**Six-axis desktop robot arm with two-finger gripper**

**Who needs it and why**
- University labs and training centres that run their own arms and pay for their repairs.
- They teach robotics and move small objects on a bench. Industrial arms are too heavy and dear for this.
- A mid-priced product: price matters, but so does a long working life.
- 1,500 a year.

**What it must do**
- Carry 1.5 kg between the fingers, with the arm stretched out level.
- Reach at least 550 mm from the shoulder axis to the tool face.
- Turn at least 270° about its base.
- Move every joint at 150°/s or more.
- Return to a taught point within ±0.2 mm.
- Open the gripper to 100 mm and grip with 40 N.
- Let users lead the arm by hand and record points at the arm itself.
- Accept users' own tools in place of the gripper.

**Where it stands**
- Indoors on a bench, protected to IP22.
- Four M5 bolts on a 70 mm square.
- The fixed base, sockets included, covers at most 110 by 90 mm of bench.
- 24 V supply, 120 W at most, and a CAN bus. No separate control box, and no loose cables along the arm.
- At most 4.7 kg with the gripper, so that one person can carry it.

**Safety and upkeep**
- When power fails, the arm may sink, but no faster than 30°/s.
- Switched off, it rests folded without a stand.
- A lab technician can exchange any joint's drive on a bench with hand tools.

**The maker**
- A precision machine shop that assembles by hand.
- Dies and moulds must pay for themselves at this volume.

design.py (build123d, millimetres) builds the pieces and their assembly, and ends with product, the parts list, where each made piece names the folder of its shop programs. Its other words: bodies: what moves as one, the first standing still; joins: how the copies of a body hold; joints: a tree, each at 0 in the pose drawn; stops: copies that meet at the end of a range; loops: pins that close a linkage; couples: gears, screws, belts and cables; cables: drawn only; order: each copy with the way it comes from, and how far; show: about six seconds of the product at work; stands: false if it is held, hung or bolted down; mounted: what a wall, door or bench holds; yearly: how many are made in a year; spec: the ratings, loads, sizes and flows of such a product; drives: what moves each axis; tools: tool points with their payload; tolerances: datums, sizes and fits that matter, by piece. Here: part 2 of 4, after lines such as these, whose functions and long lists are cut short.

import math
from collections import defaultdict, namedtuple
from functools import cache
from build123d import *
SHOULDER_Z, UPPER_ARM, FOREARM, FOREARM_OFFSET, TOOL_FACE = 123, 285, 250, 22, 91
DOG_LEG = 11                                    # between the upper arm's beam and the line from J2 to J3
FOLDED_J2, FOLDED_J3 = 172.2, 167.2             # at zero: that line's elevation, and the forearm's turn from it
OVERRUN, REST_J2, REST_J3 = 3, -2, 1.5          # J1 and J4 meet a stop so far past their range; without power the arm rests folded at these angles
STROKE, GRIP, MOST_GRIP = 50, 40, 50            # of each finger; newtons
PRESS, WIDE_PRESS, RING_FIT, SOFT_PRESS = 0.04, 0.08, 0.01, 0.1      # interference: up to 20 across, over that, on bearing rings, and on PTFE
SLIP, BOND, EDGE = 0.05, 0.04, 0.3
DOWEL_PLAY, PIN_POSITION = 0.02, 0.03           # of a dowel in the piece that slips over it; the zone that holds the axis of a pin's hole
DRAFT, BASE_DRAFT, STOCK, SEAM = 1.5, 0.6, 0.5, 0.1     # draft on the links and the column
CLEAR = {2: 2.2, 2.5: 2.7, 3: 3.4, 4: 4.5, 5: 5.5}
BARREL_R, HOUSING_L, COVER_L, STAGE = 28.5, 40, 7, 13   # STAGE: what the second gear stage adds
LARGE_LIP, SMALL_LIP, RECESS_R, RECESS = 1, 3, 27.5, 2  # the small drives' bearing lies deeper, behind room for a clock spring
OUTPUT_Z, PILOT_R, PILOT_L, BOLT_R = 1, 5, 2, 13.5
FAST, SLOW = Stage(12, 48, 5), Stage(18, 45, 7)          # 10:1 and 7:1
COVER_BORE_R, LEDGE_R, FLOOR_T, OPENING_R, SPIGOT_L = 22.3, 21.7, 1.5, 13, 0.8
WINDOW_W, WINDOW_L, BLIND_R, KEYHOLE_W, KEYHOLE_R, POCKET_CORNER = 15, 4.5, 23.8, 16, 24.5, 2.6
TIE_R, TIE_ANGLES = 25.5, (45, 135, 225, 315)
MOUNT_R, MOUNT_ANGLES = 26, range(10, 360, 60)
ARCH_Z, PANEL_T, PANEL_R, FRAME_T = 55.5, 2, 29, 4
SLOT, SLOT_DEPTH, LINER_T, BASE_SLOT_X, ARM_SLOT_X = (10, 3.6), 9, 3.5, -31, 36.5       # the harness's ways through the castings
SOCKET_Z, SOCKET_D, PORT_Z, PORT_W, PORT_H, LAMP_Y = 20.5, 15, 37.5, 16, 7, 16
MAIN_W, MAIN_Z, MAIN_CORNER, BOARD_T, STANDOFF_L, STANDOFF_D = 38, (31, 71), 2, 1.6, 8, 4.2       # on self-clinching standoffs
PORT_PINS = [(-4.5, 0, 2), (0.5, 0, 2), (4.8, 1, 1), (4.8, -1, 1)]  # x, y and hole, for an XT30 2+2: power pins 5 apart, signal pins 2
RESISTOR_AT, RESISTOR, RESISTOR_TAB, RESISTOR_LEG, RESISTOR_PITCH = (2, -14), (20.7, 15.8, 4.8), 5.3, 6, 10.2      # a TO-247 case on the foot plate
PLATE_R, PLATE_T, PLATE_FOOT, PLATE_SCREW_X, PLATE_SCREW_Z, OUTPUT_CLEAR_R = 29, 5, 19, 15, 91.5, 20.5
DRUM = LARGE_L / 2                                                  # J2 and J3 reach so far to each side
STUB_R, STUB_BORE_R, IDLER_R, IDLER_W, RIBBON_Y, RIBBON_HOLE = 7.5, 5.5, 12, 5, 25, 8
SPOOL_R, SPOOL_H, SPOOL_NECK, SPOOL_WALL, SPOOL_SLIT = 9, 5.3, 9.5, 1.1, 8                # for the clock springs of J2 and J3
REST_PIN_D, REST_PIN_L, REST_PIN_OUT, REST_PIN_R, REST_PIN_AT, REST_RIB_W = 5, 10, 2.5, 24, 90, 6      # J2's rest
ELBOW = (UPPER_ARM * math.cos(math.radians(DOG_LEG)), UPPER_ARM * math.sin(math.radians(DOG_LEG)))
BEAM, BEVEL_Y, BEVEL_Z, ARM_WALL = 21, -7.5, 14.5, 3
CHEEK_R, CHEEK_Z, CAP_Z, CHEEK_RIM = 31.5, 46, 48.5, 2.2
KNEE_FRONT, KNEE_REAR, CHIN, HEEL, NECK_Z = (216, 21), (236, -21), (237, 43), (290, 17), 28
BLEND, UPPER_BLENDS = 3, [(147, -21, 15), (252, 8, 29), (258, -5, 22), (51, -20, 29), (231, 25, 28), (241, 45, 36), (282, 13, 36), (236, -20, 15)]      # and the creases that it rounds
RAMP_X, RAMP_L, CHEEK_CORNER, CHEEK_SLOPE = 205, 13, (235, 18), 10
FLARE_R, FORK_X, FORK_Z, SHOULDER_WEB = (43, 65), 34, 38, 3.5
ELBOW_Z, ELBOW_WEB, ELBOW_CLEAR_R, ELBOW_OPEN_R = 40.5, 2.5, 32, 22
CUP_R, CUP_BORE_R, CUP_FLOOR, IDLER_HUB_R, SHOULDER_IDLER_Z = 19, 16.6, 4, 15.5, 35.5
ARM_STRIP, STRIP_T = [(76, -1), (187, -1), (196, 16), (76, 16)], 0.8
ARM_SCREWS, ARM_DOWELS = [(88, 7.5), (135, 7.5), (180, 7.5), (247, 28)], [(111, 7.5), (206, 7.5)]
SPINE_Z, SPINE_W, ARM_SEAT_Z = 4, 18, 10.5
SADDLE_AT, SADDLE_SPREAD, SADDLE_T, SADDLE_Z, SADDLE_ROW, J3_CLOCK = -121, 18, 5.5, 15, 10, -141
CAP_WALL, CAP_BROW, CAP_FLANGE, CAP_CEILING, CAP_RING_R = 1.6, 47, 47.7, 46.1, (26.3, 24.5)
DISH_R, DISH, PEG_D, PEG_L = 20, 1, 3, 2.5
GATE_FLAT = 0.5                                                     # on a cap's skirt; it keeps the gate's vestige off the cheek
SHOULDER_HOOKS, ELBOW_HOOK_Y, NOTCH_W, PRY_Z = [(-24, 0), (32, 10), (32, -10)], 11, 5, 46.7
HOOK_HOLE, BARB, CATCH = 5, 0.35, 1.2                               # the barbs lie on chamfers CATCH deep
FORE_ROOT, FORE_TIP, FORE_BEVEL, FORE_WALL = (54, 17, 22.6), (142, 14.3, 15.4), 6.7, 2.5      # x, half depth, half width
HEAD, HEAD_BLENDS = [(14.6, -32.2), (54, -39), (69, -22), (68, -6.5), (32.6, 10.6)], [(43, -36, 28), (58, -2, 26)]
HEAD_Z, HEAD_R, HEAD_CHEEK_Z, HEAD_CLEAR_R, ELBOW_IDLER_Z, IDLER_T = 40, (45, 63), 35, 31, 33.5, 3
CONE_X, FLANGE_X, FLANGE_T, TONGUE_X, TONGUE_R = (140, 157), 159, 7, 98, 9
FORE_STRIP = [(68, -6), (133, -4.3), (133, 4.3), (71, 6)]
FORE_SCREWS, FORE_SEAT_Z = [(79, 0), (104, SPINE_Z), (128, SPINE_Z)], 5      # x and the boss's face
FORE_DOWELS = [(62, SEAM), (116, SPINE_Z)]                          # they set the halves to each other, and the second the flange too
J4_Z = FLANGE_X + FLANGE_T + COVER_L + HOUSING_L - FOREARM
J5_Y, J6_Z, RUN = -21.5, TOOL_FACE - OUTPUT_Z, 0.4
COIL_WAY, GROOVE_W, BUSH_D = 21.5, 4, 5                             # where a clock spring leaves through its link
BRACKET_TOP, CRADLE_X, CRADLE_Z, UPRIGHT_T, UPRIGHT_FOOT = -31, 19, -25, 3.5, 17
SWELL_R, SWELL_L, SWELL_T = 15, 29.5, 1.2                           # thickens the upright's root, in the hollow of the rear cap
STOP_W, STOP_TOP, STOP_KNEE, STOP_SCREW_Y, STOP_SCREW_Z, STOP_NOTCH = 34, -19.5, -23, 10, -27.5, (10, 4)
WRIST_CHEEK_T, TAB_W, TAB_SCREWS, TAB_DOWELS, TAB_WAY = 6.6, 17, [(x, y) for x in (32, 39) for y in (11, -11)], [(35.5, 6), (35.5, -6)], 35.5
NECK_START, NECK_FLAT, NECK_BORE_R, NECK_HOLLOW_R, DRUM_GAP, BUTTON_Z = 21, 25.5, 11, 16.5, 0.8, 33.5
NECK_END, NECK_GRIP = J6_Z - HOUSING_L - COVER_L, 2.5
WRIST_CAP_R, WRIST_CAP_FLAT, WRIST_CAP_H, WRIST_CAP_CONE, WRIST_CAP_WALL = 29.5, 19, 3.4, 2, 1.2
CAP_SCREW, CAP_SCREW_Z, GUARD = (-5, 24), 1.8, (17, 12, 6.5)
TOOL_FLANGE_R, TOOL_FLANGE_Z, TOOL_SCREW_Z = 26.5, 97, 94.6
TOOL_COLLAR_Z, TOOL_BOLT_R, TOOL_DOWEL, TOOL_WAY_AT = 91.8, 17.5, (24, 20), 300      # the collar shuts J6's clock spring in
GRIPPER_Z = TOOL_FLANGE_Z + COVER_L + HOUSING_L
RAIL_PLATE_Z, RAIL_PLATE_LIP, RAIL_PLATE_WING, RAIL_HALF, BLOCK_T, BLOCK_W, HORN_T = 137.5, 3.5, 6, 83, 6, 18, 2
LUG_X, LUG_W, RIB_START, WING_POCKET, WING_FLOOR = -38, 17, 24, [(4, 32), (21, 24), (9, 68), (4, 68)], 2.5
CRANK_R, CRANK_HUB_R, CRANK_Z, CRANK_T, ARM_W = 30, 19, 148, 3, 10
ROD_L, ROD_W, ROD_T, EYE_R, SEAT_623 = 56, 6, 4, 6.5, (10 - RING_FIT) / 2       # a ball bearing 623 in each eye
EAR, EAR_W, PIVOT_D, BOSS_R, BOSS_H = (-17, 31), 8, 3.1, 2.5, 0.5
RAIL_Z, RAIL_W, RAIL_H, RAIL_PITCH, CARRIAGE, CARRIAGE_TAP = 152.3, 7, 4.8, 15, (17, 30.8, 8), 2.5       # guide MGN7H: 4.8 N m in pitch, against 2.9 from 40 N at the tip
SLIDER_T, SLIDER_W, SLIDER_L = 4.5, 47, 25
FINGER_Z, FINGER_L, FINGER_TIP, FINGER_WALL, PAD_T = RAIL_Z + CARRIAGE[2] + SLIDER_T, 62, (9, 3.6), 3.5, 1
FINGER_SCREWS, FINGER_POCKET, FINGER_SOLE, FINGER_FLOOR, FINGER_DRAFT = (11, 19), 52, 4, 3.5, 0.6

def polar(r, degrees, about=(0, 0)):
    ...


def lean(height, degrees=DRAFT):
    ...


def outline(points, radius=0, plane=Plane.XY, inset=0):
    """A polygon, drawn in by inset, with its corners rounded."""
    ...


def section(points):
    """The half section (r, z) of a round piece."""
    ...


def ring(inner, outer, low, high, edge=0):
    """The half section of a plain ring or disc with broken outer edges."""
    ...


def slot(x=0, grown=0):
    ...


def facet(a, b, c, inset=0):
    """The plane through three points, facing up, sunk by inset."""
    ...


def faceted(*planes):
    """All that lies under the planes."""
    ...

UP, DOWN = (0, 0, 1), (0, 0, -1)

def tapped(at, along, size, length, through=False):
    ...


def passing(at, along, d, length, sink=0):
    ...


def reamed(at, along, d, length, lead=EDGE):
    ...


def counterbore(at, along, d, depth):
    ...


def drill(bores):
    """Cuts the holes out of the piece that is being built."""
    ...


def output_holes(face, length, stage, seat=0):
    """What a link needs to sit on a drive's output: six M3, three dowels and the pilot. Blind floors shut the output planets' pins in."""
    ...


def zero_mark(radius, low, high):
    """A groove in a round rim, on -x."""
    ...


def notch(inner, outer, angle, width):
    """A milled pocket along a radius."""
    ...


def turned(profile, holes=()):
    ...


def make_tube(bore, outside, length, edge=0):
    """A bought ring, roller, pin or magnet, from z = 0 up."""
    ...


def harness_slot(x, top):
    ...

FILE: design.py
def make_spool():
    """Lines a stub and carries a clock spring, whose inner end is bonded into its slit; z = 0 on the stub's end."""
    neck, drum = STUB_BORE_R - BOND / 2, SPOOL_R - SPOOL_WALL
    with BuildPart() as part:
        revolve(section([(neck - SPOOL_WALL, -SPOOL_NECK), (neck - 0.1 - EDGE, -SPOOL_NECK), (neck - 0.1, EDGE - SPOOL_NECK), (neck, 0), (SPOOL_R, 0),
                         (SPOOL_R - 0.1, SPOOL_H), (drum, SPOOL_H), (drum - 0.1, SPOOL_WALL), (neck - SPOOL_WALL + 0.1, SPOOL_WALL)]), Axis.Z)
        add(sunk(notch(0, 2 * SPOOL_R, 0, SPOOL_SLIT), SPOOL_WALL, SPOOL_H), mode=Mode.SUBTRACT)
    return part.part


# ======== Upper arm: two die-cast halves, each built on z = 0 and reaching up

def tangent(point, centre, radius, side):
    """Where a line from point touches a circle."""
    dx, dy = point[0] - centre[0], point[1] - centre[1]
    return polar(radius, math.degrees(math.atan2(dy, dx) + side * math.acos(radius / math.hypot(dx, dy))), centre)


CHEEK_TOP_R = CHEEK_R - 0.5
CHEEK_FRONT = tangent(CHEEK_CORNER, ELBOW, CHEEK_TOP_R + 0.6, -1)


def upper_outline(wall):
    grown = lean(CHEEK_Z / 2)
    jaw = (CHIN[0] + 0.6 * (CHIN[0] - KNEE_FRONT[0]), CHIN[1] + 0.6 * (CHIN[1] - KNEE_FRONT[1]))
    with BuildSketch() as sketch:
        Polygon((0, -BEAM), KNEE_REAR, HEEL, tangent(HEEL, ELBOW, CHEEK_R + grown, 1), ELBOW, jaw, KNEE_FRONT, (0, BEAM), align=None)
        with Locations((0, 0), ELBOW):
            Circle(CHEEK_R + grown)
        near = lambda p, within=0.1: [v for v in sketch.vertices() if math.dist((v.X, v.Y), p) < within]
        fillet(near((24, BEAM), 2) + near((24, -BEAM), 2), 25)
        fillet(near(KNEE_REAR) + near(HEEL), 14)
        if wall:
            offset(amount=-wall)
    return sketch.face()


def edges_near(part, points):
    return [part.edges().sort_by(lambda e: (e.position_at(0.5) - Vector(p)).length)[0] for p in points]


@cache
def upper_form(wall=0):
    """The faceted skin of one half; with wall, the room inside."""
    bevel = facet((0, -BEAM, BEVEL_Z), (100, -BEAM, BEVEL_Z), (0, BEVEL_Y, BEAM), wall)
    slant = math.degrees(math.atan2(BEAM - BEVEL_Y, KNEE_FRONT[0] - RAMP_X)) - 90
    knee = (KNEE_FRONT[0] + 0.2, KNEE_FRONT[1] - lean(BEAM))
    ramp = facet((RAMP_X, BEVEL_Y, BEAM), (*knee, BEAM), (*polar(RAMP_L, slant, knee), NECK_Z), wall)
    below = facet((*CHEEK_CORNER, CHEEK_Z), (*polar(50, 0, CHEEK_CORNER), CHEEK_Z), (*polar(CHEEK_SLOPE, -90, CHEEK_CORNER), NECK_Z), wall)
    ahead = facet((*CHEEK_CORNER, CHEEK_Z), (*CHEEK_FRONT, CHEEK_Z), (*CHIN, NECK_Z), wall)
    near, far = (r - 1.35 * wall for r in FLARE_R)
    run = (far - near) / (CHEEK_Z - BEAM)
    with BuildPart() as flare:
        revolve(section([(0, -5), (far + run * (BEAM + 5), -5), (near, CHEEK_Z), (0, CHEEK_Z)]), Axis.Z)
        split(bisect_by=facet((FLARE_R[1], BEVEL_Y, BEAM), (FLARE_R[1] - 3, -BEAM, BEVEL_Z), (FLARE_R[0] - 5, -BEAM, CHEEK_Z), wall),
              keep=Keep.BOTTOM)
    with BuildPart() as beam:
        add(faceted(bevel, Plane.XY.offset(BEAM - wall), Plane((0, BEAM + 0.05 - wall, 0), z_dir=(0, 1, lean(1)))))
        fillet([e for e in beam.edges().filter_by(Axis.X) if e.center().Z > BEAM - wall - 0.1], BLEND - wall / 2)
    with BuildPart() as roof:
        add(beam.part)
        add(faceted(bevel, ramp, Plane.XY.offset(NECK_Z + 3 - wall), Plane((ELBOW[0] + 2, 0, 0), z_dir=(1, 0, 0.1))))
        add(faceted(below, ahead, Plane.XY.offset(ELBOW_Z if wall else CHEEK_Z)))
        add(flare.part)
    with BuildPart() as part:
        extrude(upper_outline(wall), amount=CHEEK_Z + 1, dir=UP, taper=DRAFT)
        add(roof.part, mode=Mode.INTERSECT)
        if not wall:
            fillet(edges_near(part, UPPER_BLENDS), BLEND - 1)
    return part.part


def cone(at, low, high, r, way=1, degrees=DRAFT):
    """A drafted boss or core, of radius r at low, that widens upward (way 1) or downward (-1)."""
    return Solid.make_cone(r, r + way * lean(high - low, degrees), high - low, Plane((*at, low)))


def shoulder_cap_outline(inset=0):
    rim = CHEEK_RIM + inset
    r = CHEEK_TOP_R - rim
    with BuildSketch() as sketch:
        Rectangle(60, 2 * (BEAM - lean(CHEEK_Z) - rim), align=(Align.MIN, Align.CENTER))
        Circle(FLARE_R[0] - rim, mode=Mode.INTERSECT)
        Circle(r)
        fillet([v for v in sketch.vertices() if 10 < v.X < r], 18 + inset)
        fillet([v for v in sketch.vertices() if v.X > 33 and abs(v.Y) > 5], 4.5 - inset)
    return sketch.face()


def elbow_cap_outline(inset=0):
    """A teardrop round J3."""
    r = CHEEK_TOP_R - CHEEK_RIM
    corner, heel = (CHEEK_CORNER[0] + 3.4, CHEEK_CORNER[1] + CHEEK_RIM), (HEEL[0] - 2, CHEEK_CORNER[1] + CHEEK_RIM)
    with BuildSketch() as sketch:
        Polygon(corner, heel, tangent(heel, ELBOW, r, 1), ELBOW, tangent(corner, ELBOW, r, -1), align=None)
        with Locations(ELBOW):
            Circle(r)
        fillet([v for v in sketch.vertices() if v.Y < corner[1] + 0.1], 4)
        if inset:
            offset(amount=-inset)
    return sketch.face()


def sunk(face, floor, depth, degrees=3):
    """A drafted recess over an outline that holds at its floor."""
    return Solid.extrude_taper(Pos(0, 0, floor) * face, (0, 0, depth), -degrees)


def beam_angle(j2):
    """Of the upper arm's x in the shoulder plates' frame."""
    return 270 - FOLDED_J2 - DOG_LEG + j2


def rest_rib():
    """On the left half's hub; it lies on the rear plate's pin when the arm rests."""
    near, far, low, high = IDLER_R + 1, REST_PIN_R + 3.5, REST_PIN_D / 2, REST_PIN_D / 2 + REST_RIB_W
    face = Rot(0, 0, REST_PIN_AT - beam_angle(REST_J2)) * outline([(near, low), (far, low), (far, high), (near, high)], 1.5)
    return sunk(face, SHOULDER_IDLER_Z + 0.2, FORK_Z - SHOULDER_IDLER_Z, DRAFT)


@cache
def upper_room(driven):
    """What the die's core forms: the hollow, and the gaps for the shoulder and the forearm."""
    swept = [CHIN, polar(ELBOW_CLEAR_R - 1, 210, ELBOW), polar(ELBOW_CLEAR_R - 1, -76, ELBOW), polar(60, -84, ELBOW), (340, 0), (340, 110),
             (215, 110), (215, CHIN[1] + 3)]
    with BuildPart() as part:
        add(upper_form(ARM_WALL))
        with Locations((0, 0, FORK_Z + 10)):
            Box(200, 100, 20, mode=Mode.SUBTRACT)
        extrude(outline([(-70, -8), (FORK_X + 0.6, -8), (FORK_X - 0.6, FORK_Z), (-70, FORK_Z)], 5, Plane.XZ), amount=60, both=True)
        extrude(outline(swept), amount=ELBOW_Z, taper=DRAFT)
        add(cone(ELBOW, 0, ELBOW_Z, ELBOW_CLEAR_R, -1))
        add(cone(ELBOW, ELBOW_Z, ELBOW_Z + CATCH, ELBOW_OPEN_R + CATCH, -1, 45))
        add([cone(p, SPINE_Z - STOCK, CHEEK_Z, 5.8) for p in ARM_SCREWS] + [cone(p, SPINE_Z - STOCK, CHEEK_Z, 3.3) for p in ARM_DOWELS],
            mode=Mode.SUBTRACT)
        if driven:
            add(cone((0, 0), DRUM + OUTPUT_Z - STOCK, CHEEK_Z, CUP_R, degrees=3), mode=Mode.SUBTRACT)
        else:
            add([cone((0, 0), SHOULDER_IDLER_Z - STOCK, CHEEK_Z, IDLER_HUB_R, degrees=3), rest_rib()], mode=Mode.SUBTRACT)
            add(cone((0, 0), SHOULDER_IDLER_Z - 1, SHOULDER_IDLER_Z + IDLER_W - STOCK, IDLER_R - 0.4, -1, 3))
    return part.part


@cache
def upper_casting(driven):
    floor = FORK_Z + SHOULDER_WEB
    with BuildPart() as part:
        add(upper_form())
        split(bisect_by=Plane.XY.offset(SEAM))
        add(upper_room(driven), mode=Mode.SUBTRACT)
        add([sunk(shoulder_cap_outline(0.2), floor, 5), sunk(elbow_cap_outline(0.2), ELBOW_Z + ELBOW_WEB, 4),
             sunk(outline(ARM_STRIP, 3), BEAM - STRIP_T, 1)], mode=Mode.SUBTRACT)
        add([cone(ELBOW, ELBOW_Z + CATCH, CHEEK_Z, ELBOW_OPEN_R, degrees=3),
             *(cone(p, ARM_SEAT_Z, CHEEK_Z if p[0] > RAMP_X else BEAM + 1, 3.8) for p in ARM_SCREWS)], mode=Mode.SUBTRACT)
        if driven:
            add(cone((0, 0), DRUM + OUTPUT_Z + CUP_FLOOR, CHEEK_Z, CUP_BORE_R, degrees=3), mode=Mode.SUBTRACT)
        else:
            add([cone((0, 0), floor - 2, CHEEK_Z, IDLER_R - 1.5, degrees=3), harness_slot(ARM_SLOT_X, floor)], mode=Mode.SUBTRACT)
    return part.part


def upper_holes(driven):
    """All are drilled from the inside."""
    length = ARM_SEAT_Z - SPINE_Z
    holes = [*(passing((*p, FORK_Z), UP, HOOK_HOLE, SHOULDER_WEB, sink=HOOK_HOLE + 2 * CATCH) for p in SHOULDER_HOOKS),
             *(reamed((*p, SPINE_Z), UP, 4 + DOWEL_PLAY, 6) for p in ARM_DOWELS)]
    if driven:
        return [*holes, *(tapped((*p, SPINE_Z), UP, 4, length, True) for p in ARM_SCREWS), *output_holes(DRUM + OUTPUT_Z, CUP_FLOOR, SLOW)]
    return holes + [passing((*p, SPINE_Z), UP, CLEAR[4], length) for p in ARM_SCREWS]


def idler_seat(z):
    """The hub's face and the seat of a ball bearing 6802, with its lead-in."""
    r = IDLER_R - RING_FIT / 2
    return section([(0, 0), (IDLER_HUB_R + 1, 0), (IDLER_HUB_R + 1, z), (r + STOCK, z), (r, z + STOCK), (r, z + IDLER_W), (0, z + IDLER_W)])


def upper_half(driven):
    with BuildPart() as part:
        add(upper_casting(driven))
        add([Solid.make_cylinder(6.2, SPINE_Z, Plane((*p, 0))) for p in ARM_SCREWS + ARM_DOWELS], mode=Mode.SUBTRACT)
        if driven:
            add(Solid.make_cylinder(CUP_R + 1, DRUM + OUTPUT_Z), mode=Mode.SUBTRACT)
        else:
            revolve(idler_seat(SHOULDER_IDLER_Z), Axis.Z, mode=Mode.SUBTRACT)
        drill(upper_holes(driven))
        if driven:
            mirror(about=Plane.XY, mode=Mode.REPLACE)
    return part.part


def make_upper_arm_left():
    return upper_half(False)


def make_upper_arm_right():
    return upper_half(True)


SPINE_HOLES = [*(passing((*p, SPINE_Z), DOWN, CLEAR[4], 2 * SPINE_Z) for p in ARM_SCREWS),
               *(reamed((*p, SPINE_Z), DOWN, 4, 2 * SPINE_Z) for p in ARM_DOWELS)]
SADDLE_SCREWS = [(SADDLE_AT + k * SADDLE_SPREAD, z) for k in (-1, 0, 1) for z in (SADDLE_ROW, -SADDLE_ROW)]
SADDLE_HOLES = [passing((*polar(BARREL_R + SADDLE_T, a, ELBOW), z), (*polar(-1, a), 0), CLEAR[3], SADDLE_T, sink=6.9) for a, z in SADDLE_SCREWS]


def on_resting_head(along):
    """A point on the inner edge of the forearm's head, so far from its corner, when the arm rests."""
    (x1, y1), (x0, y0) = HEAD[-2:]
    x, y = polar(along, math.degrees(math.atan2(y1 - y0, x1 - x0)), (x0, y0))
    return polar(math.hypot(x, y), math.degrees(math.atan2(y, x)) + DOG_LEG + FOLDED_J3 + REST_J3, ELBOW)


def make_elbow_frame():
    """The spine that the two halves clamp, with the saddle that J3 is screwed to and the nose that the folded forearm rests on."""
    nose = on_resting_head(6)
    start, y, half = ARM_SCREWS[0][0] - 8, ARM_SCREWS[0][1], SPINE_W / 2
    ends = SADDLE_AT - SADDLE_SPREAD - 9, SADDLE_AT + SADDLE_SPREAD + 9
    with BuildPart() as part:
        with BuildSketch():
            Polygon(ELBOW, polar(60, ends[0], ELBOW), polar(60, ends[1], ELBOW), align=None)
            with Locations(ELBOW):
                Circle(BARREL_R + SADDLE_T, mode=Mode.INTERSECT)
        extrude(amount=SADDLE_Z, both=True)
        with BuildSketch() as web:
            Polygon((start, y - half), (250, y - half), polar(BARREL_R + SADDLE_T, ends[1], ELBOW), ELBOW, on_resting_head(-11), nose,
                    (nose[0], 36), (222, y + half), (start, y + half), align=None)
            fillet([v for v in web.vertices() if v.X < 251 and v.Y < 37], 6)
            fillet([v for v in web.vertices() if math.dist((v.X, v.Y), nose) < 0.1], 1)
        extrude(amount=SPINE_Z, both=True)
        with Locations(ELBOW):
            Cylinder(BARREL_R, 2 * SADDLE_Z, mode=Mode.SUBTRACT)
        drill(SPINE_HOLES + SADDLE_HOLES)
    return part.part


# A snap hook: the opening that it grips (centre, radius, z of its underside and of its top), the way it faces along x, its offset in y, its section.
Hook = namedtuple("Hook", "centre r low high way y width thickness")
SHOULDER_SNAPS = [Hook(p, HOOK_HOLE / 2, FORK_Z, FORK_Z + SHOULDER_WEB, math.copysign(1, p[0]), 0, 2.4, 1.4) for p in SHOULDER_HOOKS]
ELBOW_SNAPS = [Hook(ELBOW, ELBOW_OPEN_R, ELBOW_Z, ELBOW_Z + ELBOW_WEB, way, y, 4, 1) for way in (1, -1) for y in (-ELBOW_HOOK_Y, ELBOW_HOOK_Y)]


def hook(h, top):
    """Its barb lies on the chamfer and draws the cap's skirt onto the cheek; a blade in the pry notch frees it."""
    catch, tip, r = h.low + CATCH, h.low + 0.1, h.r - 0.02
    profile = [(r - h.thickness + 0.05, tip), (r - 0.05, tip), (r + BARB, catch - BARB), (r, catch), (r, top), (r - h.thickness - 0.05, top)]
    with BuildPart() as part:
        revolve(section(profile), Axis.Z)
        with BuildSketch(Plane.XY.offset(top)):
            with Locations((h.way * h.r, h.y)):
                Rectangle(1.6 * h.r, h.width)
        extrude(amount=h.low - top, taper=0.6, mode=Mode.INTERSECT)
    return Pos(*h.centre) * part.part


def hook_ways(hooks, centre):
    """The notches in a cap's skirt, from each barb outward. The first rises over the cheek's face, as the pry notch."""
    def lane(h, top, middle, r):
        with BuildPart() as part:
            with BuildSketch(Plane.XY.offset(h.low - 1)):
                with Locations((h.centre[0] + 50 * h.way, h.centre[1] + h.y)):
                    Rectangle(100, NOTCH_W)
                with Locations(middle):
                    Circle(r, mode=Mode.SUBTRACT)
            extrude(amount=top - h.low + 1)
        return part.part

    return [(h, lane(h, CAP_CEILING, h.centre, h.r - 0.4)) for h in hooks] + [(hooks[0], lane(hooks[0], PRY_Z, centre, CAP_RING_R[0] + 0.2))]


def cap_form(shape, centre, *levels):
    """A loft through a cap's outline, each level by its z and inset, with the gate's flat on the round end."""
    z, inset = levels[0]
    with BuildPart() as part:
        loft([Pos(0, 0, z) * shape(inset) for z, inset in levels], ruled=True)
        split(bisect_by=Plane((0, centre[1] + CHEEK_TOP_R - CHEEK_RIM - inset - GATE_FLAT, z), z_dir=(0, 1, lean(1))), keep=Keep.BOTTOM)
    return part.part


def side_cap(shape, centre, hooks, panel):
    """A moulded cap with a raised ring round its dished middle, and a sunk panel. Its skirt stands in the cheek's recess with 0.1 of play."""
    floor = hooks[0].high
    with BuildPart() as part:
        add(cap_form(shape, centre, (floor, 0.3), (CAP_BROW, 0.4), (CAP_FLANGE, 1.2)))
        add(Solid.make_cone(*CAP_RING_R, CAP_Z - CAP_FLANGE, Plane((*centre, CAP_FLANGE))))
        add(Solid.make_cone(DISH_R - 1, DISH_R + 2, DISH + 0.5, Plane((*centre, CAP_Z - DISH))), mode=Mode.SUBTRACT)
        add(sunk(panel, CAP_FLANGE - 0.4, 1, 20), mode=Mode.SUBTRACT)
        add(cap_form(shape, centre, (floor - 1, CAP_WALL), (CAP_CEILING, CAP_WALL + 0.2)), mode=Mode.SUBTRACT)
        for _, lane in hook_ways(hooks, centre):
            add(lane, mode=Mode.SUBTRACT)
        add([hook(h, CAP_BROW) for h in hooks])
    return part.part


def make_shoulder_cap():
    return side_cap(shoulder_cap_outline, (0, 0), SHOULDER_SNAPS, outline([(29.5, -12), (36, -11), (36, 11), (29.5, 12)], 2))


def make_elbow_cap_left():
    panel = outline([(243.5, 24.5), (268, 24.5), (256, 32), (248, 42)], 1)
    return side_cap(elbow_cap_outline, ELBOW, ELBOW_SNAPS, panel)


def make_elbow_cap_right():
    with BuildPart() as part:
        add(make_elbow_cap_left())
        mirror(about=Plane.XY, mode=Mode.REPLACE)
    return part.part


def strip(points, radius):
    """An inset strip that hides the screws of the halves."""
    with BuildPart() as part:
        extrude(outline(points, radius - 0.2, inset=0.2), amount=STRIP_T)
    return part.part


def make_upper_arm_strip():
    return strip(ARM_STRIP, 3)


# ======== Forearm: two die-cast halves, built in the same way

FORE_SIDE = Plane((0, -FOREARM_OFFSET, FORE_ROOT[2] + FORE_ROOT[0] * (FORE_ROOT[2] - FORE_TIP[2]) / (FORE_TIP[0] - FORE_ROOT[0])),
                  x_dir=(FORE_TIP[0] - FORE_ROOT[0], 0, FORE_TIP[2] - FORE_ROOT[2]),
                  z_dir=(FORE_ROOT[2] - FORE_TIP[2], 0, FORE_TIP[0] - FORE_ROOT[0]))


def fore_section(x, wall):
    """Half of the beam's octagon."""
    part = (x - FORE_ROOT[0]) / (FORE_TIP[0] - FORE_ROOT[0])
    deep, wide = (a + (b - a) * part - wall for a, b in zip(FORE_ROOT[1:], FORE_TIP[1:]))
    bevel = FORE_BEVEL - 0.6 * wall
    side = [(deep + lean(1), -1), (deep - lean(wide - bevel), wide - bevel), (deep - bevel, wide)]
    with BuildSketch(Plane((x, -FOREARM_OFFSET, 0), x_dir=(0, 1, 0), z_dir=(1, 0, 0))) as sketch:
        Polygon(*side, *((-y, z) for y, z in side[::-1]), align=None)
        fillet([v for v in sketch.vertices() if v.Y > 0], 3.5 - wall)
    return sketch.sketch.face()


@cache
def fore_form(wall=0):
    """The skin of one half: head, tapering beam and the funnel behind the flange; with wall, the room inside."""
    near, far = (r - 1.35 * wall for r in HEAD_R)
    run, top = (far - near) / 20, HEAD_CHEEK_Z if wall else HEAD_Z
    with BuildPart() as head:
        with BuildSketch():
            Polygon(*HEAD, (0, 0), align=None)
            Circle(BARREL_R + lean(HEAD_Z))
            if wall:
                offset(amount=-wall, kind=Kind.INTERSECTION)
        extrude(amount=top, taper=DRAFT)
        revolve(section([(0, -1), (near + run * (HEAD_Z + 1), -1), (near, HEAD_Z), (0, HEAD_Z)]), Axis.Z, mode=Mode.INTERSECT)
        if not wall:
            fillet(edges_near(head, HEAD_BLENDS), BLEND - 0.5)
    with BuildPart() as beam:
        loft([fore_section(FORE_ROOT[0] - 14, wall + 0.1), fore_section(FORE_TIP[0] + 8, wall + 0.1)], ruled=True)
        split(bisect_by=facet((*HEAD[0], 0), (*HEAD[1], 0), (HEAD[0][0], HEAD[0][1] + lean(HEAD_Z), HEAD_Z), wall + 0.1), keep=Keep.BOTTOM)
    start, end = (x + 0.4 * wall for x in CONE_X)
    funnel = [(start, 0), (start, FORE_TIP[1] - 1 - wall), (end, BARREL_R - wall), (FLANGE_X + wall, BARREL_R - wall), (FLANGE_X + wall, 0)]
    with BuildPart() as part:
        add(head.part)
        add(beam.part)
        revolve(outline([(x, -FOREARM_OFFSET - r) for x, r in funnel]), Axis((0, -FOREARM_OFFSET, 0), (1, 0, 0)))
        split(bisect_by=Plane.XY)
        split(bisect_by=Plane((FLANGE_X + wall, 0, 0), z_dir=(1, 0, lean(1, 0.6))), keep=Keep.BOTTOM)
    return part.part


@cache
def fore_room(driven):
    with BuildPart() as part:
        add(fore_form(FORE_WALL))
        add(cone((0, 0), 0, HEAD_CHEEK_Z, HEAD_CLEAR_R + 1.5, -1))
        for bosses, r in ((FORE_SCREWS, 4.8), (FORE_DOWELS, 3.3)):
            add([cone((x, -FOREARM_OFFSET), max(z - STOCK, SEAM), HEAD_Z, r) for x, z in bosses], mode=Mode.SUBTRACT)
        if driven:
            add(cone((0, 0), DRUM + OUTPUT_Z - STOCK, HEAD_Z, CUP_R, degrees=3), mode=Mode.SUBTRACT)
        else:
            add(cone((0, 0), ELBOW_IDLER_Z - STOCK, HEAD_Z, IDLER_HUB_R, degrees=3), mode=Mode.SUBTRACT)
            add(cone((0, 0), ELBOW_IDLER_Z - 1, ELBOW_IDLER_Z + IDLER_W - STOCK, IDLER_R - 0.4, -1, 3))
    return part.part


FORE_WAY = -22        # the harness leaves J3 in this direction


@cache
def fore_casting(driven):
    with BuildPart() as part:
        add(fore_form())
        split(bisect_by=Plane.XY.offset(SEAM))
        add(fore_room(driven), mode=Mode.SUBTRACT)
        add([cone((x, -FOREARM_OFFSET), 0, 1, 4.7) for x, z in FORE_SCREWS if not z])       # these bosses meet across the seam
        add(FORE_SIDE * sunk(outline(FORE_STRIP, 2), -STRIP_T - 0.2, 2, 8), mode=Mode.SUBTRACT)
        add([cone((x, -FOREARM_OFFSET), z + FORE_SEAT_Z, 24, 3) for x, z in FORE_SCREWS], mode=Mode.SUBTRACT)
        if driven:
            add(cone((0, 0), DRUM + OUTPUT_Z + CUP_FLOOR, HEAD_Z + 1, CUP_BORE_R, degrees=3), mode=Mode.SUBTRACT)
        else:
            add(cone((0, 0), ELBOW_IDLER_Z + IDLER_W - 1.5, HEAD_Z + 1, IDLER_R - 1.5, degrees=3), mode=Mode.SUBTRACT)
            add(Rot(0, 0, FORE_WAY) * sunk(outline([(17.5, -3.2), (30, -3.2), (30, 3.2), (17.5, 3.2)], 1.5), HEAD_CHEEK_Z - 1, 7), mode=Mode.SUBTRACT)
    return part.part


def fore_holes(driven):
    mouths = [(x, -FOREARM_OFFSET, z) for x, z in FORE_SCREWS]
    holes = [reamed((x, -FOREARM_OFFSET, z), UP, 4 + DOWEL_PLAY * (not driven or z == SPINE_Z), 6) for x, z in FORE_DOWELS]
    if driven:
        return [*holes, *(tapped(p, UP, 3, FORE_SEAT_Z, True) for p in mouths), *output_holes(DRUM + OUTPUT_Z, CUP_FLOOR, SLOW)]
    return holes + [passing(p, UP, CLEAR[3], FORE_SEAT_Z) for p in mouths]


def fore_half(driven):
    with BuildPart() as part:
        add(fore_casting(driven))
        add([Solid.make_cylinder(5.2, z, Plane((x, -FOREARM_OFFSET, 0))) for x, z in FORE_SCREWS + FORE_DOWELS if z == SPINE_Z],
            mode=Mode.SUBTRACT)
        if driven:
            add(Solid.make_cylinder(CUP_R + 1, DRUM + OUTPUT_Z), mode=Mode.SUBTRACT)
        else:
            revolve(idler_seat(ELBOW_IDLER_Z), Axis.Z, mode=Mode.SUBTRACT)
        drill(fore_holes(driven))
        if driven:
            mirror(about=Plane.XY, mode=Mode.REPLACE)
    return part.part


def make_forearm_left():
    return fore_half(False)


def make_forearm_right():
    return fore_half(True)


def make_forearm_strip():
    return strip(FORE_STRIP, 2)


# The forearm's flange: z along the forearm from J3, y across.
FLANGE_FRONT = FLANGE_X + FLANGE_T
FLANGE_PROFILE = [(0, FLANGE_FRONT + 1.2), (0, TONGUE_X), (TONGUE_R - 0.5, TONGUE_X), (TONGUE_R, TONGUE_X + 0.5), (TONGUE_R, FLANGE_X),
                  (BARREL_R, FLANGE_X), (BARREL_R, FLANGE_FRONT - EDGE),
                  (BARREL_R - EDGE, FLANGE_FRONT), (OPENING_R - SLIP / 2, FLANGE_FRONT), (OPENING_R - SLIP / 2, FLANGE_FRONT + 1.2 - EDGE),
                  (OPENING_R - EDGE, FLANGE_FRONT + 1.2)]
FLANGE_WAY = 8.5
FLANGE_HOLES = [*(b for a in TIE_ANGLES for p in [(*polar(TIE_R, a), FLANGE_X)]
                  for b in (counterbore(p, UP, 4.9, 4.7), passing(p, UP, CLEAR[2.5], FLANGE_T))),
                passing((0, FLANGE_WAY, FLANGE_FRONT + 1.2), DOWN, 6, FLANGE_T + 6),
                *(passing((0, SPINE_Z, x), (0, -1, 0), CLEAR[3], 2 * SPINE_Z) for x, z in FORE_SCREWS if z),
                reamed((0, SPINE_Z, FORE_DOWELS[1][0]), (0, -1, 0), 4, 2 * SPINE_Z)]


def make_forearm_flange():
    """Carries J4; a dowel places its tongue, and the two halves clamp it."""
    with BuildPart() as part:
        revolve(section(FLANGE_PROFILE), Axis.Z)
        for side in (1, -1):
            with Locations((0, side * (SPINE_Z + 5), FLANGE_X - 8)):
                Box(3 * TONGUE_R, 10, FOREARM, align=(Align.CENTER, Align.CENTER, Align.MAX), mode=Mode.SUBTRACT)
        drill(FLANGE_HOLES)
    return part.part


# ======== Wrist

UPRIGHT_Y = J5_Y + HOUSING_L + COVER_L
BRACKET_Z = J4_Z + OUTPUT_Z

BRACKET_HOLES = [*output_holes(BRACKET_Z, CRADLE_Z - BRACKET_Z, FAST, CRADLE_Z - BRACKET_Z - 4),
                 passing((0, COIL_WAY, BRACKET_Z), UP, BUSH_D, -BARREL_R - BRACKET_Z)]
UPRIGHT_HOLES = [*(b for a in TIE_ANGLES for x, z in [polar(TIE_R, a)] for p in [(x, UPRIGHT_Y + UPRIGHT_T, z)]
                   for b in (counterbore(p, (0, -1, 0), 5, 1.5), passing(p, (0, -1, 0), CLEAR[2.5], UPRIGHT_T))),
                 tapped((-CAP_SCREW[1], UPRIGHT_Y + UPRIGHT_T, -CAP_SCREW[0]), (0, -1, 0), 2, UPRIGHT_T, True),
                 passing((CAP_SCREW[1], UPRIGHT_Y + UPRIGHT_T, CAP_SCREW[0]), (0, -1, 0), PEG_D, UPRIGHT_T),
                 *(tapped((-CRADLE_X, y, STOP_SCREW_Z), (1, 0, 0), 2.5, 4) for y in (STOP_SCREW_Y, -STOP_SCREW_Y))]


def make_wrist_bracket():
    """Sits on J4's output and holds J5 by its rear cover; the cradle braces the upright, and ends below its waist."""
    low, far = J4_Z + RUN, UPRIGHT_Y + UPRIGHT_T
    with BuildPart() as part:
        with BuildSketch(Plane.XY.offset(low)) as plan:
            Circle(BARREL_R)
            Rectangle(2 * UPRIGHT_FOOT, far, align=(Align.CENTER, Align.MIN))
            fillet([v for v in plan.vertices() if 20 < v.Y < BARREL_R], 5.5)
        extrude(amount=CRADLE_Z - low)
        with BuildSketch(Plane.XY.offset(BRACKET_TOP)):
            with Locations((CRADLE_X + 10, 0), (-CRADLE_X - 10, 0)):
                Rectangle(20, 3 * BARREL_R)
        extrude(amount=20, mode=Mode.SUBTRACT)
        with Locations((0, J5_Y - 10, BRACKET_TOP + 10)):       # room for the wrist cheek and its cap
            Box(2 * BARREL_R, 20, 20, mode=Mode.SUBTRACT)
        with BuildSketch(Plane.XZ.offset(-UPRIGHT_Y)):
            Circle(BARREL_R + SLIP)
        extrude(amount=2 * BARREL_R, mode=Mode.SUBTRACT)
        with BuildSketch(Plane.XZ.offset(-UPRIGHT_Y)):
            Circle(BARREL_R)
            Rectangle(2 * UPRIGHT_FOOT, -BRACKET_TOP, align=(Align.CENTER, Align.MAX))
            Circle(OPENING_R, mode=Mode.SUBTRACT)
        extrude(amount=-UPRIGHT_T)
        with BuildSketch(Plane.XZ.offset(-far)) as swell:
            Circle(SWELL_R)
            Rectangle(2 * SWELL_R, SWELL_L, align=(Align.CENTER, Align.MAX))
            fillet(swell.vertices().group_by(Axis.Y)[0], 3)
            Circle(OPENING_R, mode=Mode.SUBTRACT)
        extrude(amount=-SWELL_T)
        revolve(section(ring(0, RECESS_R, low - 1, BRACKET_Z)), Axis.Z, mode=Mode.SUBTRACT)       # the roof of J4's clock spring
        add(zero_mark(BARREL_R, low, BRACKET_TOP), mode=Mode.SUBTRACT)
        drill(BRACKET_HOLES + UPRIGHT_HOLES)
    return part.part


STOP_FACE = -CRADLE_X - 5
STOP_SECTION = [(STOP_FACE, BRACKET_TOP), (-CRADLE_X, BRACKET_TOP), (-CRADLE_X, STOP_KNEE), (-CRADLE_X - 3, STOP_TOP), (STOP_FACE, STOP_TOP)]
STOP_HOLES = [passing((STOP_FACE, y, STOP_SCREW_Z), (1, 0, 0), CLEAR[2.5], 5) for y in (STOP_SCREW_Y, -STOP_SCREW_Y)]


def make_wrist_stop():
    """The wrist barrel meets it 7 degrees past J5's backward limit."""
    with BuildPart() as part:
        extrude(outline(STOP_SECTION, plane=Plane.XZ), amount=STOP_W / 2, both=True)
        with BuildSketch(Plane.YZ):       # the notch over J4's zero mark
            with Locations((0, BRACKET_TOP)):
                RectangleRounded(STOP_NOTCH[0], 2 * STOP_NOTCH[1], POCKET_CORNER)
        extrude(amount=STOP_FACE, mode=Mode.SUBTRACT)
        drill(STOP_HOLES)
    return part.part


# The wrist cheek lies in the frame of J5's output: x along the tool, z outward.
CHEEK_OUT = RUN + WRIST_CHEEK_T
WRIST_CHEEK_HOLES = [*output_holes(OUTPUT_Z, CHEEK_OUT - OUTPUT_Z, FAST, 3),
                     *(passing((x, 0, CHEEK_OUT), DOWN, BUSH_D, WRIST_CHEEK_T) for x in (COIL_WAY, TAB_WAY)),
                     *(b for p in TAB_SCREWS for b in (counterbore((*p, CHEEK_OUT), DOWN, 6, 3),
                                                       passing((*p, CHEEK_OUT), DOWN, CLEAR[3], WRIST_CHEEK_T))),
                     *(reamed((*p, RUN), UP, 2 + DOWEL_PLAY, WRIST_CHEEK_T) for p in TAB_DOWELS),
                     tapped((*CAP_SCREW, CHEEK_OUT), DOWN, 2, 3.5), passing((-CAP_SCREW[0], -CAP_SCREW[1], CHEEK_OUT), DOWN, PEG_D, PEG_L)]


def make_wrist_cheek():
    """Sits on J5's output and carries the wrist barrel."""
    with BuildPart() as part:
        with BuildSketch(Plane.XY.offset(RUN)) as plan:
            Circle(BARREL_R)
            Rectangle(NECK_END - 0.2, 2 * TAB_W, align=(Align.MIN, Align.CENTER))
            fillet([v for v in plan.vertices() if 10 < v.X < BARREL_R], 6)
            fillet([v for v in plan.vertices() if v.X > NECK_END - 1], 3)
        extrude(amount=WRIST_CHEEK_T)
        revolve(section(ring(0, RECESS_R, RUN - 1, OUTPUT_Z)), Axis.Z, mode=Mode.SUBTRACT)       # the roof of J5's clock spring
        with BuildSketch(Plane.XY.offset(CHEEK_OUT)):       # groove for the harness
            SlotCenterPoint(((COIL_WAY + TAB_WAY) / 2, 0), (TAB_WAY, 0), GROOVE_W)
        extrude(amount=-1.4, mode=Mode.SUBTRACT)
        drill(WRIST_CHEEK_HOLES)
    return part.part


NECK_Y = J5_Y - RUN
NECK_PROFILE = [(NECK_BORE_R, NECK_END + 1.2), (NECK_BORE_R, NECK_END - NECK_GRIP), (NECK_HOLLOW_R, NECK_END - NECK_GRIP),
                (NECK_HOLLOW_R, NECK_START), (BARREL_R, NECK_START),
                (BARREL_R, NECK_END - EDGE), (BARREL_R - EDGE, NECK_END), (OPENING_R - SLIP / 2, NECK_END),
                (OPENING_R - SLIP / 2, NECK_END + 1.2 - EDGE), (OPENING_R - EDGE, NECK_END + 1.2)]
NECK_HOLES = [*(b for a in TIE_ANGLES for p in [(*polar(TIE_R, a), NECK_START)]
                for b in (counterbore(p, UP, 4.9, NECK_END - NECK_START - NECK_GRIP), passing(p, UP, CLEAR[2.5], NECK_END - NECK_START))),
              *(tapped((-y, NECK_Y, x), (0, 1, 0), 3, 7.5) for x, y in TAB_SCREWS),
              *(reamed((-y, NECK_Y, x), (0, 1, 0), 2, 4) for x, y in TAB_DOWELS),
              passing((0, NECK_Y, TAB_WAY), (0, 1, 0), BUSH_D, -NECK_Y - NECK_HOLLOW_R + 1),
              tapped((-NECK_FLAT, 0, BUTTON_Z), (1, 0, 0), 12, NECK_FLAT - NECK_HOLLOW_R + 1, True)]


def make_wrist_barrel():
    """Carries J6 and the teach button, and clears J5's drum."""
    with BuildPart() as part:
        revolve(section(NECK_PROFILE), Axis.Z)
        with BuildSketch(Plane.XZ):
            Circle(BARREL_R + DRUM_GAP)
            with Locations((NECK_FLAT + 5, 0), (-NECK_FLAT - 5, 0)):
                Rectangle(10, 3 * NECK_END)
        extrude(amount=BARREL_R + 1, both=True, mode=Mode.SUBTRACT)
        split(bisect_by=Plane((0, NECK_Y, 0), z_dir=(0, 1, 0)))
        split(bisect_by=Plane((0, UPRIGHT_Y - RUN, 0), z_dir=(0, -1, 0)))
        drill(NECK_HOLES)
    return part.part


def wrist_cap_form(radius, reach, half, wall):
    """A shallow cone with a flat crown that runs out into a tab; z = 0 on the face that it covers."""
    top, low = WRIST_CAP_H - wall, -wall
    rim = top - WRIST_CAP_CONE
    with BuildPart() as crown:
        revolve(section([(0, low), (2 * reach, low), (2 * reach, rim), (radius + 0.2, rim), (WRIST_CAP_FLAT, top), (0, top)]), Axis.Z)
        add(faceted(Plane.XY.offset(top), facet((WRIST_CAP_FLAT + 1, 0, top), (WRIST_CAP_FLAT + 1, 9, top), (reach, 0, rim + 0.6)),
                    facet((5, 0, top), (5, 9, top), (0, 0, rim)),
                    *(facet((10, side * 14, top), (reach, side * 11, top), (10, side * 26, rim)) for side in (1, -1))))
    with BuildPart() as part:
        with BuildSketch(Plane.XY.offset(low)) as plan:
            Circle(radius - wall)
            Rectangle(reach - wall, 2 * (half - wall), align=(Align.MIN, Align.CENTER))
            fillet([v for v in plan.vertices() if 10 < v.X < radius - 2], 5 + wall)
            fillet([v for v in plan.vertices() if v.X > reach - wall - 0.1], 4.5 - wall)
        extrude(amount=top - low + 1, taper=1)
        add(crown.part, mode=Mode.INTERSECT)
    return part.part


def wrist_cap(radius, reach, half):
    x, y = CAP_SCREW
    with BuildPart() as part:
        add(wrist_cap_form(radius, reach, half, 0))
        add(wrist_cap_form(radius, reach, half, WRIST_CAP_WALL), mode=Mode.SUBTRACT)
        add([cone((x, y), 0, 1.65, 2.3), cone((-x, -y), 0, 1.65, 2)])
        revolve(Pos(-x, -y) * section([(0, -PEG_L), (PEG_D / 2 - 0.4, -PEG_L), (PEG_D / 2 - 0.1, 0.4 - PEG_L), (PEG_D / 2 - 0.1, 0), (0, 0)]),
                Axis((-x, -y, 0), UP))
        drill([passing((x, y, CAP_SCREW_Z), DOWN, CLEAR[2], CAP_SCREW_Z, sink=4.5)])
    return part.part


FRONT_CAP, REAR_CAP = (BARREL_R, NECK_END - 0.2, TAB_W), (WRIST_CAP_R, -J4_Z - RUN, UPRIGHT_FOOT + 0.5)


def make_wrist_front_cap():
    return wrist_cap(*FRONT_CAP)


def make_wrist_rear_cap():
    return wrist_cap(*REAR_CAP)


def guard_room(grown=0):
    x, y = GUARD[1] / 2 - 1.4 + grown, WINDOW_W / 2 - 0.2 + grown
    return Solid.extrude_taper(outline([(-x, -y), (x, -y), (x, y), (-x, y)], 1.2, Plane.XY.offset(BARREL_R - 2)), (0, 0, GUARD[2] + 0.6 + grown), 2)


def make_plug_guard():
    """A hood over the window that the bus passes; z = 0 on the drive's axis, x along it, and its two legs locate it in the window."""
    width, length, height = GUARD
    low = BARREL_R - 2
    with BuildPart() as part:
        with BuildSketch(Plane.XY.offset(low)):
            RectangleRounded(length, width + 1, 2.5)
        extrude(amount=height + 2, taper=2)
        fillet(part.faces().sort_by(Axis.Z)[-1].edges(), 2)
        add(guard_room(), mode=Mode.SUBTRACT)
        Cylinder(BARREL_R, 2 * length, rotation=(0, 90, 0), mode=Mode.SUBTRACT)
        with BuildSketch(Plane.XY.offset(low + height + 1)):
            with GridLocations(0, WINDOW_W - 1.4, 1, 2):
                Rectangle(WINDOW_L, 1.4)
        extrude(amount=-height - 2.5, taper=0.6)
    return part.part


# ======== Gripper

TOOL_FLANGE_PROFILE = [(PILOT_R, TOOL_FLANGE_Z), (PILOT_R, TOOL_FACE + EDGE), (PILOT_R + EDGE, TOOL_FACE), (RECESS_R, TOOL_FACE),
                       (RECESS_R, J6_Z + RUN), (BARREL_R, J6_Z + RUN), (BARREL_R, TOOL_COLLAR_Z), (TOOL_FLANGE_R - SLIP / 2, TOOL_COLLAR_Z),
                       (TOOL_FLANGE_R - SLIP / 2, TOOL_FLANGE_Z - EDGE), (TOOL_FLANGE_R - EDGE, TOOL_FLANGE_Z)]
TOOL_FLANGE_T = TOOL_FLANGE_Z - TOOL_FACE
TOOL_FLANGE_HOLES = [*output_holes(TOOL_FACE, TOOL_FLANGE_T, FAST, 3)[:-1],
                     passing((*polar(COIL_WAY, TOOL_WAY_AT), TOOL_FLANGE_Z), DOWN, BUSH_D, TOOL_FLANGE_T),
                     reamed((*polar(*TOOL_DOWEL), TOOL_FLANGE_Z), DOWN, 2, TOOL_FLANGE_T),
                     *(tapped((*polar(TOOL_BOLT_R, a), TOOL_FLANGE_Z), DOWN, 3, TOOL_FLANGE_T, True) for a in TIE_ANGLES),
                     *(tapped((*polar(TOOL_FLANGE_R, a), TOOL_SCREW_Z), (*polar(-1, a), 0), 2, 3.7) for a in range(0, 360, 90))]


def make_tool_flange():
    """Stays on J6 when the gripper comes off. A dowel clocks the gripper; other tools take the pilot and four M3 on a 35 circle."""
    with BuildPart() as part:
        revolve(section(TOOL_FLANGE_PROFILE), Axis.Z)
        with BuildSketch(Plane.XY.offset(TOOL_FLANGE_Z)):       # groove for the gripper's lead
            SlotCenterPoint(polar(0.75 * COIL_WAY, TOOL_WAY_AT), polar(COIL_WAY, TOOL_WAY_AT), GROOVE_W)
        extrude(amount=-1.2, mode=Mode.SUBTRACT)
        drill(TOOL_FLANGE_HOLES)
    return part.part


PLATE_FRONT = GRIPPER_Z + RAIL_PLATE_LIP
RAIL_SCREWS = [side * k * RAIL_PITCH for k in (2, 3, 4, 5) for side in (1, -1)]
RAIL_PLATE_HOLES = [*(passing((*polar(MOUNT_R, a), PLATE_FRONT), DOWN, CLEAR[3], RAIL_PLATE_LIP, sink=6.9) for a in TIE_ANGLES),
                    *(tapped((0, y, RAIL_Z), DOWN, 2, 5) for y in RAIL_SCREWS),
                    tapped((LUG_X + 4, 0, RAIL_PLATE_Z + RAIL_PLATE_WING), DOWN, 3, RAIL_PLATE_WING, True)]


def make_rail_plate():
    """Closes the gripper's drive and carries the rail; the lug takes a camera bracket."""
    end, hub = RAIL_HALF - BLOCK_T, BARREL_R + 2
    corner = (BLOCK_W / 2, end)
    touch = tangent(corner, (0, 0), hub - 0.1, -1)
    with BuildPart() as part:
        with BuildSketch(Plane.XY.offset(RAIL_PLATE_Z)):
            wing = [touch, corner, (corner[0], RAIL_HALF), (-corner[0], RAIL_HALF), (-corner[0], end), (-touch[0], touch[1])]
            Polygon(*wing, *((-x, -y) for x, y in wing), align=None)
            Circle(hub)
            Polygon((LUG_X, LUG_W / 2 - 2), (LUG_X, 2 - LUG_W / 2), (-25, -LUG_W / 2 - 2), (-25, LUG_W / 2 + 2), align=None)
            offset(amount=3.2)
            offset(amount=-3.2)
        extrude(amount=RAIL_PLATE_WING)
        for u, v in ((1, 1), (1, -1), (-1, 1), (-1, -1)):
            pocket = outline([(u * x, v * y) for x, y in WING_POCKET], 2.6, Plane.XY.offset(RAIL_PLATE_Z + WING_FLOOR))
            extrude(pocket, amount=RAIL_PLATE_WING, mode=Mode.SUBTRACT)
        revolve(section(ring(0, hub - 0.2, RAIL_PLATE_Z, PLATE_FRONT)), Axis.Z)
        with BuildSketch(Plane.XY.offset(RAIL_PLATE_Z)) as ribs:
            Rectangle(RAIL_W, 2 * end)
            with GridLocations(0, 2 * RAIL_HALF - BLOCK_T, 1, 2):
                Rectangle(BLOCK_W, BLOCK_T)
            fillet([v for v in ribs.vertices() if abs(v.X) < RAIL_W], 3.2)
            Rectangle(BLOCK_W, 2 * RIB_START, mode=Mode.SUBTRACT)
        extrude(amount=RAIL_Z - RAIL_PLATE_Z)
        with BuildSketch(Plane.XY.offset(RAIL_PLATE_Z)):       # the horns that stop the carriages
            with GridLocations(0, 2 * RAIL_HALF - HORN_T, 1, 2):
                Rectangle(BLOCK_W, HORN_T)
        extrude(amount=RAIL_Z + RAIL_H - RAIL_PLATE_Z)
        with Locations((0, 0, RAIL_Z + 5)):
            Box(RAIL_W + SLIP, 3 * RAIL_HALF, 10, mode=Mode.SUBTRACT)
        revolve(section([(0, RAIL_PLATE_Z), (BARREL_R + SLIP, RAIL_PLATE_Z), (BARREL_R + SLIP, GRIPPER_Z), (OUTPUT_CLEAR_R, GRIPPER_Z),
                         (OUTPUT_CLEAR_R, PLATE_FRONT), (0, PLATE_FRONT)]), Axis.Z, mode=Mode.SUBTRACT)
        drill(RAIL_PLATE_HOLES)
    return part.part


CRANK_FOOT, CRANK_TOP = GRIPPER_Z + OUTPUT_Z, CRANK_Z + CRANK_T
ROD_Z = CRANK_TOP + BOSS_H
CRANK_HOLES = [*output_holes(CRANK_FOOT, CRANK_TOP - CRANK_FOOT, FAST, 3),
               *(passing((x, 0, CRANK_Z), UP, PIVOT_D, ROD_Z - CRANK_Z, sink=6.9) for x in (CRANK_R, -CRANK_R))]


def crank_angle(travel):
    """Of the pin whose rod goes to the finger on the +y side, when that stands so far from shut."""
    x, y = EAR[0], EAR[1] + travel
    reach = math.hypot(x, y)
    return math.degrees(math.atan2(y, x) + math.acos((CRANK_R ** 2 + reach ** 2 - ROD_L ** 2) / (2 * CRANK_R * reach)))


def grip_torque(newtons):
    """The most that this grip asks of the drive. The controller scales it by the crank's leverage, down to 55% with the fingers shut."""
    leverage = max(1 / math.radians(crank_angle(travel) - crank_angle(travel + 1)) for travel in range(STROKE))
    return 2 * newtons * leverage / 1000


def make_crank():
    """Sits on the drive's output; each of its two arms works a finger by a rod."""
    with BuildPart() as part:
        with BuildSketch(Plane.XY.offset(CRANK_Z)) as plan:
            Circle(CRANK_HUB_R)
            SlotCenterToCenter(2 * CRANK_R, ARM_W)
            fillet([v for v in plan.vertices() if abs(v.X) < CRANK_HUB_R and abs(v.Y) > 1], 8)
        extrude(amount=CRANK_T)
        revolve(section(ring(0, CRANK_HUB_R, CRANK_FOOT, CRANK_Z)), Axis.Z)
        with Locations((0, 0, CRANK_TOP + BOSS_H / 2)), GridLocations(2 * CRANK_R, 0, 2, 1):
            Cylinder(BOSS_R, BOSS_H)
        drill(CRANK_HOLES)
    return part.part


ROD_HOLES = [reamed((x, 0, ROD_T), DOWN, 2 * SEAT_623, ROD_T) for x in (0, ROD_L)]


def make_rod():
    with BuildPart() as part:
        with BuildSketch() as plan:
            Rectangle(ROD_L, ROD_W, align=(Align.MIN, Align.CENTER))
            with Locations((0, 0), (ROD_L, 0)):
                Circle(EYE_R)
            fillet([v for v in plan.vertices() if abs(abs(v.Y) - ROD_W / 2) < 0.01], 6)
        extrude(amount=ROD_T)
        drill(ROD_HOLES)
    return part.part


# Slider, carriage and finger are drawn for the finger on the +y side, shut.
CARRIAGE_TOP, CARRIAGE_Y, EAR_Z = RAIL_Z + CARRIAGE[2], CARRIAGE[1] / 2 + 0.1, ROD_Z + ROD_T + BOSS_H
CARRIAGE_SCREWS = [(x, CARRIAGE_Y + y) for x in (6, -6) for y in (6.5, -6.5)]
SLIDER_HOLES = [*(b for p in CARRIAGE_SCREWS
                  for b in (counterbore((*p, FINGER_Z), DOWN, 4.2, 2.5), passing((*p, FINGER_Z), DOWN, CLEAR[2], SLIDER_T))),
                *(tapped((0, y, FINGER_Z), DOWN, 3, SLIDER_T, True) for y in FINGER_SCREWS),
                passing((*EAR, CARRIAGE_TOP), DOWN, PIVOT_D, CARRIAGE_TOP - EAR_Z + BOSS_H)]


def make_slider():
    """Lies on the carriage and carries the finger; its ear takes the rod."""
    with BuildPart() as part:
        with BuildSketch(Plane.XY.offset(CARRIAGE_TOP)):
            with Locations((0, (PAD_T + SLIDER_L) / 2)):
                RectangleRounded(SLIDER_W, SLIDER_L - PAD_T, 2)
        extrude(amount=SLIDER_T)
        with BuildSketch(Plane.XY.offset(EAR_Z)):
            SlotCenterPoint((EAR[0], SLIDER_L - 1), EAR, EAR_W)
        extrude(amount=CARRIAGE_TOP - EAR_Z)
        with Locations((*EAR, EAR_Z - BOSS_H / 2)):
            Cylinder(BOSS_R, BOSS_H)
        drill(SLIDER_HOLES)
    return part.part


def finger_face(inset=0, low=0, high=FINGER_L, corner=0):
    """The gripping face, which narrows toward the tip along hollow flanks; z = 0 at the root."""
    root, tip = SLIDER_W / 2 - inset, FINGER_TIP[0] - inset
    flank = [(root - 0.2, 3), ((root + tip) / 2 - 2.4, FINGER_L / 2), (tip, FINGER_L)]
    with BuildSketch() as sketch:
        with BuildLine():
            Polyline((-flank[0][0], 3), (-root, -1), (root, -1), flank[0])
            ThreePointArc(*flank)
            Line(flank[-1], (-tip, FINGER_L))
            ThreePointArc(*((-x, z) for x, z in flank[::-1]))
        make_face()
        with Locations((0, (low + high) / 2)):
            Rectangle(SLIDER_W, high - low, mode=Mode.INTERSECT)
        if corner:
            fillet(sketch.vertices(), corner)
    return Plane.XZ * sketch.face()


def finger_cores():
    """The screws' holes, which a slide forms from the root."""
    return [cone((0, y), -0.5, FINGER_SOLE + 0.5, CLEAR[3] / 2 + 0.1, -1) for y in FINGER_SCREWS]


def make_finger():
    back = [(0, 0), (SLIDER_L - 0.1, 0), (SLIDER_L - 0.2, 3), (PAD_T + FINGER_TIP[1], FINGER_L), (0, FINGER_L)]
    with BuildPart() as part:
        extrude(Pos(0, PAD_T) * finger_face(low=-1), amount=SLIDER_L, dir=(0, 1, 0), taper=FINGER_DRAFT)
        extrude(outline(back, plane=Plane.YZ), amount=SLIDER_W, both=True, mode=Mode.INTERSECT)
        extrude(Pos(0, PAD_T + FINGER_FLOOR) * finger_face(FINGER_WALL, FINGER_SOLE, FINGER_POCKET, 2), amount=SLIDER_L, dir=(0, 1, 0),
                taper=-FINGER_DRAFT, mode=Mode.SUBTRACT)
        add(finger_cores(), mode=Mode.SUBTRACT)
    return part.part


def make_finger_pad():
    """Lies flat; x across the finger, y along it."""
    with BuildPart() as part:
        extrude(Rot(-90, 0, 0) * finger_face(0.3), amount=PAD_T, dir=UP)
    return part.part


def make_rail():
    with BuildPart() as part:
        with BuildSketch(Plane.XZ):
            Rectangle(RAIL_W, RAIL_H, align=(Align.CENTER, Align.MIN))
            with GridLocations(RAIL_W + 0.4, 0, 2, 1), Locations((0, 3.3)):
                Circle(0.8, mode=Mode.SUBTRACT)
        extrude(amount=RAIL_HALF, both=True)
        with Locations((0, 0, RAIL_H)), GridLocations(0, RAIL_PITCH, 1, 11):
            CounterBoreHole(1.2, 2.1, 2.3)
    return part.part


def make_carriage():
    width, length, height = CARRIAGE
    with BuildPart() as part:
        with BuildSketch(Plane.XZ):
            with Locations((0, 1.5)):
                Rectangle(width, height - 1.5, align=(Align.CENTER, Align.MIN))
            Rectangle(RAIL_W + 0.06, RAIL_H + 0.05, align=(Align.CENTER, Align.MIN), mode=Mode.SUBTRACT)
            with GridLocations(RAIL_W + 0.4, 0, 2, 1), Locations((0, 3.3)):
                Circle(0.77)
        extrude(amount=length / 2, both=True)
        with Locations(*((x, y - CARRIAGE_Y, height) for x, y in CARRIAGE_SCREWS)):
            Hole(1, CARRIAGE_TAP)
    return part.part


def make_nut(size, flats, height):
    with BuildPart() as part:
        with BuildSketch():
            RegularPolygon(flats / 2, 6, major_radius=False)
            Circle(size / 2, mode=Mode.SUBTRACT)
        extrude(amount=height)
    return part.part


def make_hexagon_bolt(size, flats, height, length):
    with BuildPart() as part:
        with BuildSketch():
            RegularPolygon(flats / 2, 6, major_radius=False)
        extrude(amount=height)
        revolve(section(ring(0, size / 2, -length, 0)), Axis.Z)
    return part.part


def make_teach_button():
    return turned([(0, -13), (5, -13), (5, -8), (6, -8), (6, 0), (7, 0), (7, 0.8), (6, 1.8), (4.6, 1.8), (4.6, 1.4), (4, 1.4), (4, 2), (0, 2.4)])


def make_power_socket():
    """A push-pull socket with two power and two signal contacts; z = 0 on the panel's face."""
    with BuildPart() as part:
        revolve(section([(0, -14), (5, -14), (5, -9), (SOCKET_D / 2, -9), (SOCKET_D / 2, 0), (9, 0), (9, 3.3), (8.3, 4), (6, 4), (6, -6),
                         (0, -6)]), Axis.Z)
        with Locations((0, 0, -6)), PolarLocations(2.8, 4, 45):
            Cylinder(0.7, 7, align=(Align.CENTER, Align.CENTER, Align.MIN))
    return part.part


def make_bus_port():
    height = STANDOFF_L + PANEL_T
    with BuildPart() as part:
        with BuildSketch():
            SlotOverall(PORT_W - 0.6, PORT_H - 0.6)
        extrude(amount=height)
        with BuildSketch(Plane.XY.offset(3)):
            SlotOverall(PORT_W - 2.2, PORT_H - 2.2)
        extrude(amount=height, mode=Mode.SUBTRACT)
        for x, y, hole in PORT_PINS:
            with Locations((x, y, -BOARD_T - 1)):
                Cylinder(hole / 2 - 0.15, height + BOARD_T, align=(Align.CENTER, Align.CENTER, Align.MIN))
    return part.part


def make_brake_resistor():
    """The origin lies under its screw, and its legs point to -x."""
    length, width, height = RESISTOR
    with BuildPart() as part:
        with BuildSketch():
            with Locations((RESISTOR_TAB - length / 2, 0)):
                Rectangle(length, width)
            Circle(1.8, mode=Mode.SUBTRACT)
        extrude(amount=height)
        with Locations((RESISTOR_TAB - length - RESISTOR_LEG / 2, 0, height / 2)), GridLocations(0, RESISTOR_PITCH, 1, 2):
            Box(RESISTOR_LEG, 1.5, 0.8)
    return part.part


def make_cable_bush(hole, length):
    return make_tube(hole - 1, hole - BOND, length, 0.2)


def make_slot_liner():
    with BuildPart() as part:
        extrude(slot(grown=lean(SLOT_DEPTH - LINER_T, 1) - BOND / 2), amount=LINER_T, taper=-1)
        extrude(slot(grown=-0.4), amount=LINER_T, mode=Mode.SUBTRACT)
    return part.part


def make_lamp():
    with BuildPart() as part:
        revolve(section([(0, 0), (1.9, 0), (1.9, 1), (1.5, 1), (1.5, 3.7), (1.1, 4.7), (0, 5.2)]), Axis.Z)
        with GridLocations(2.5, 0, 2, 1):
            Box(0.5, 0.5, 4, align=(Align.CENTER, Align.CENTER, Align.MAX))
    return part.part
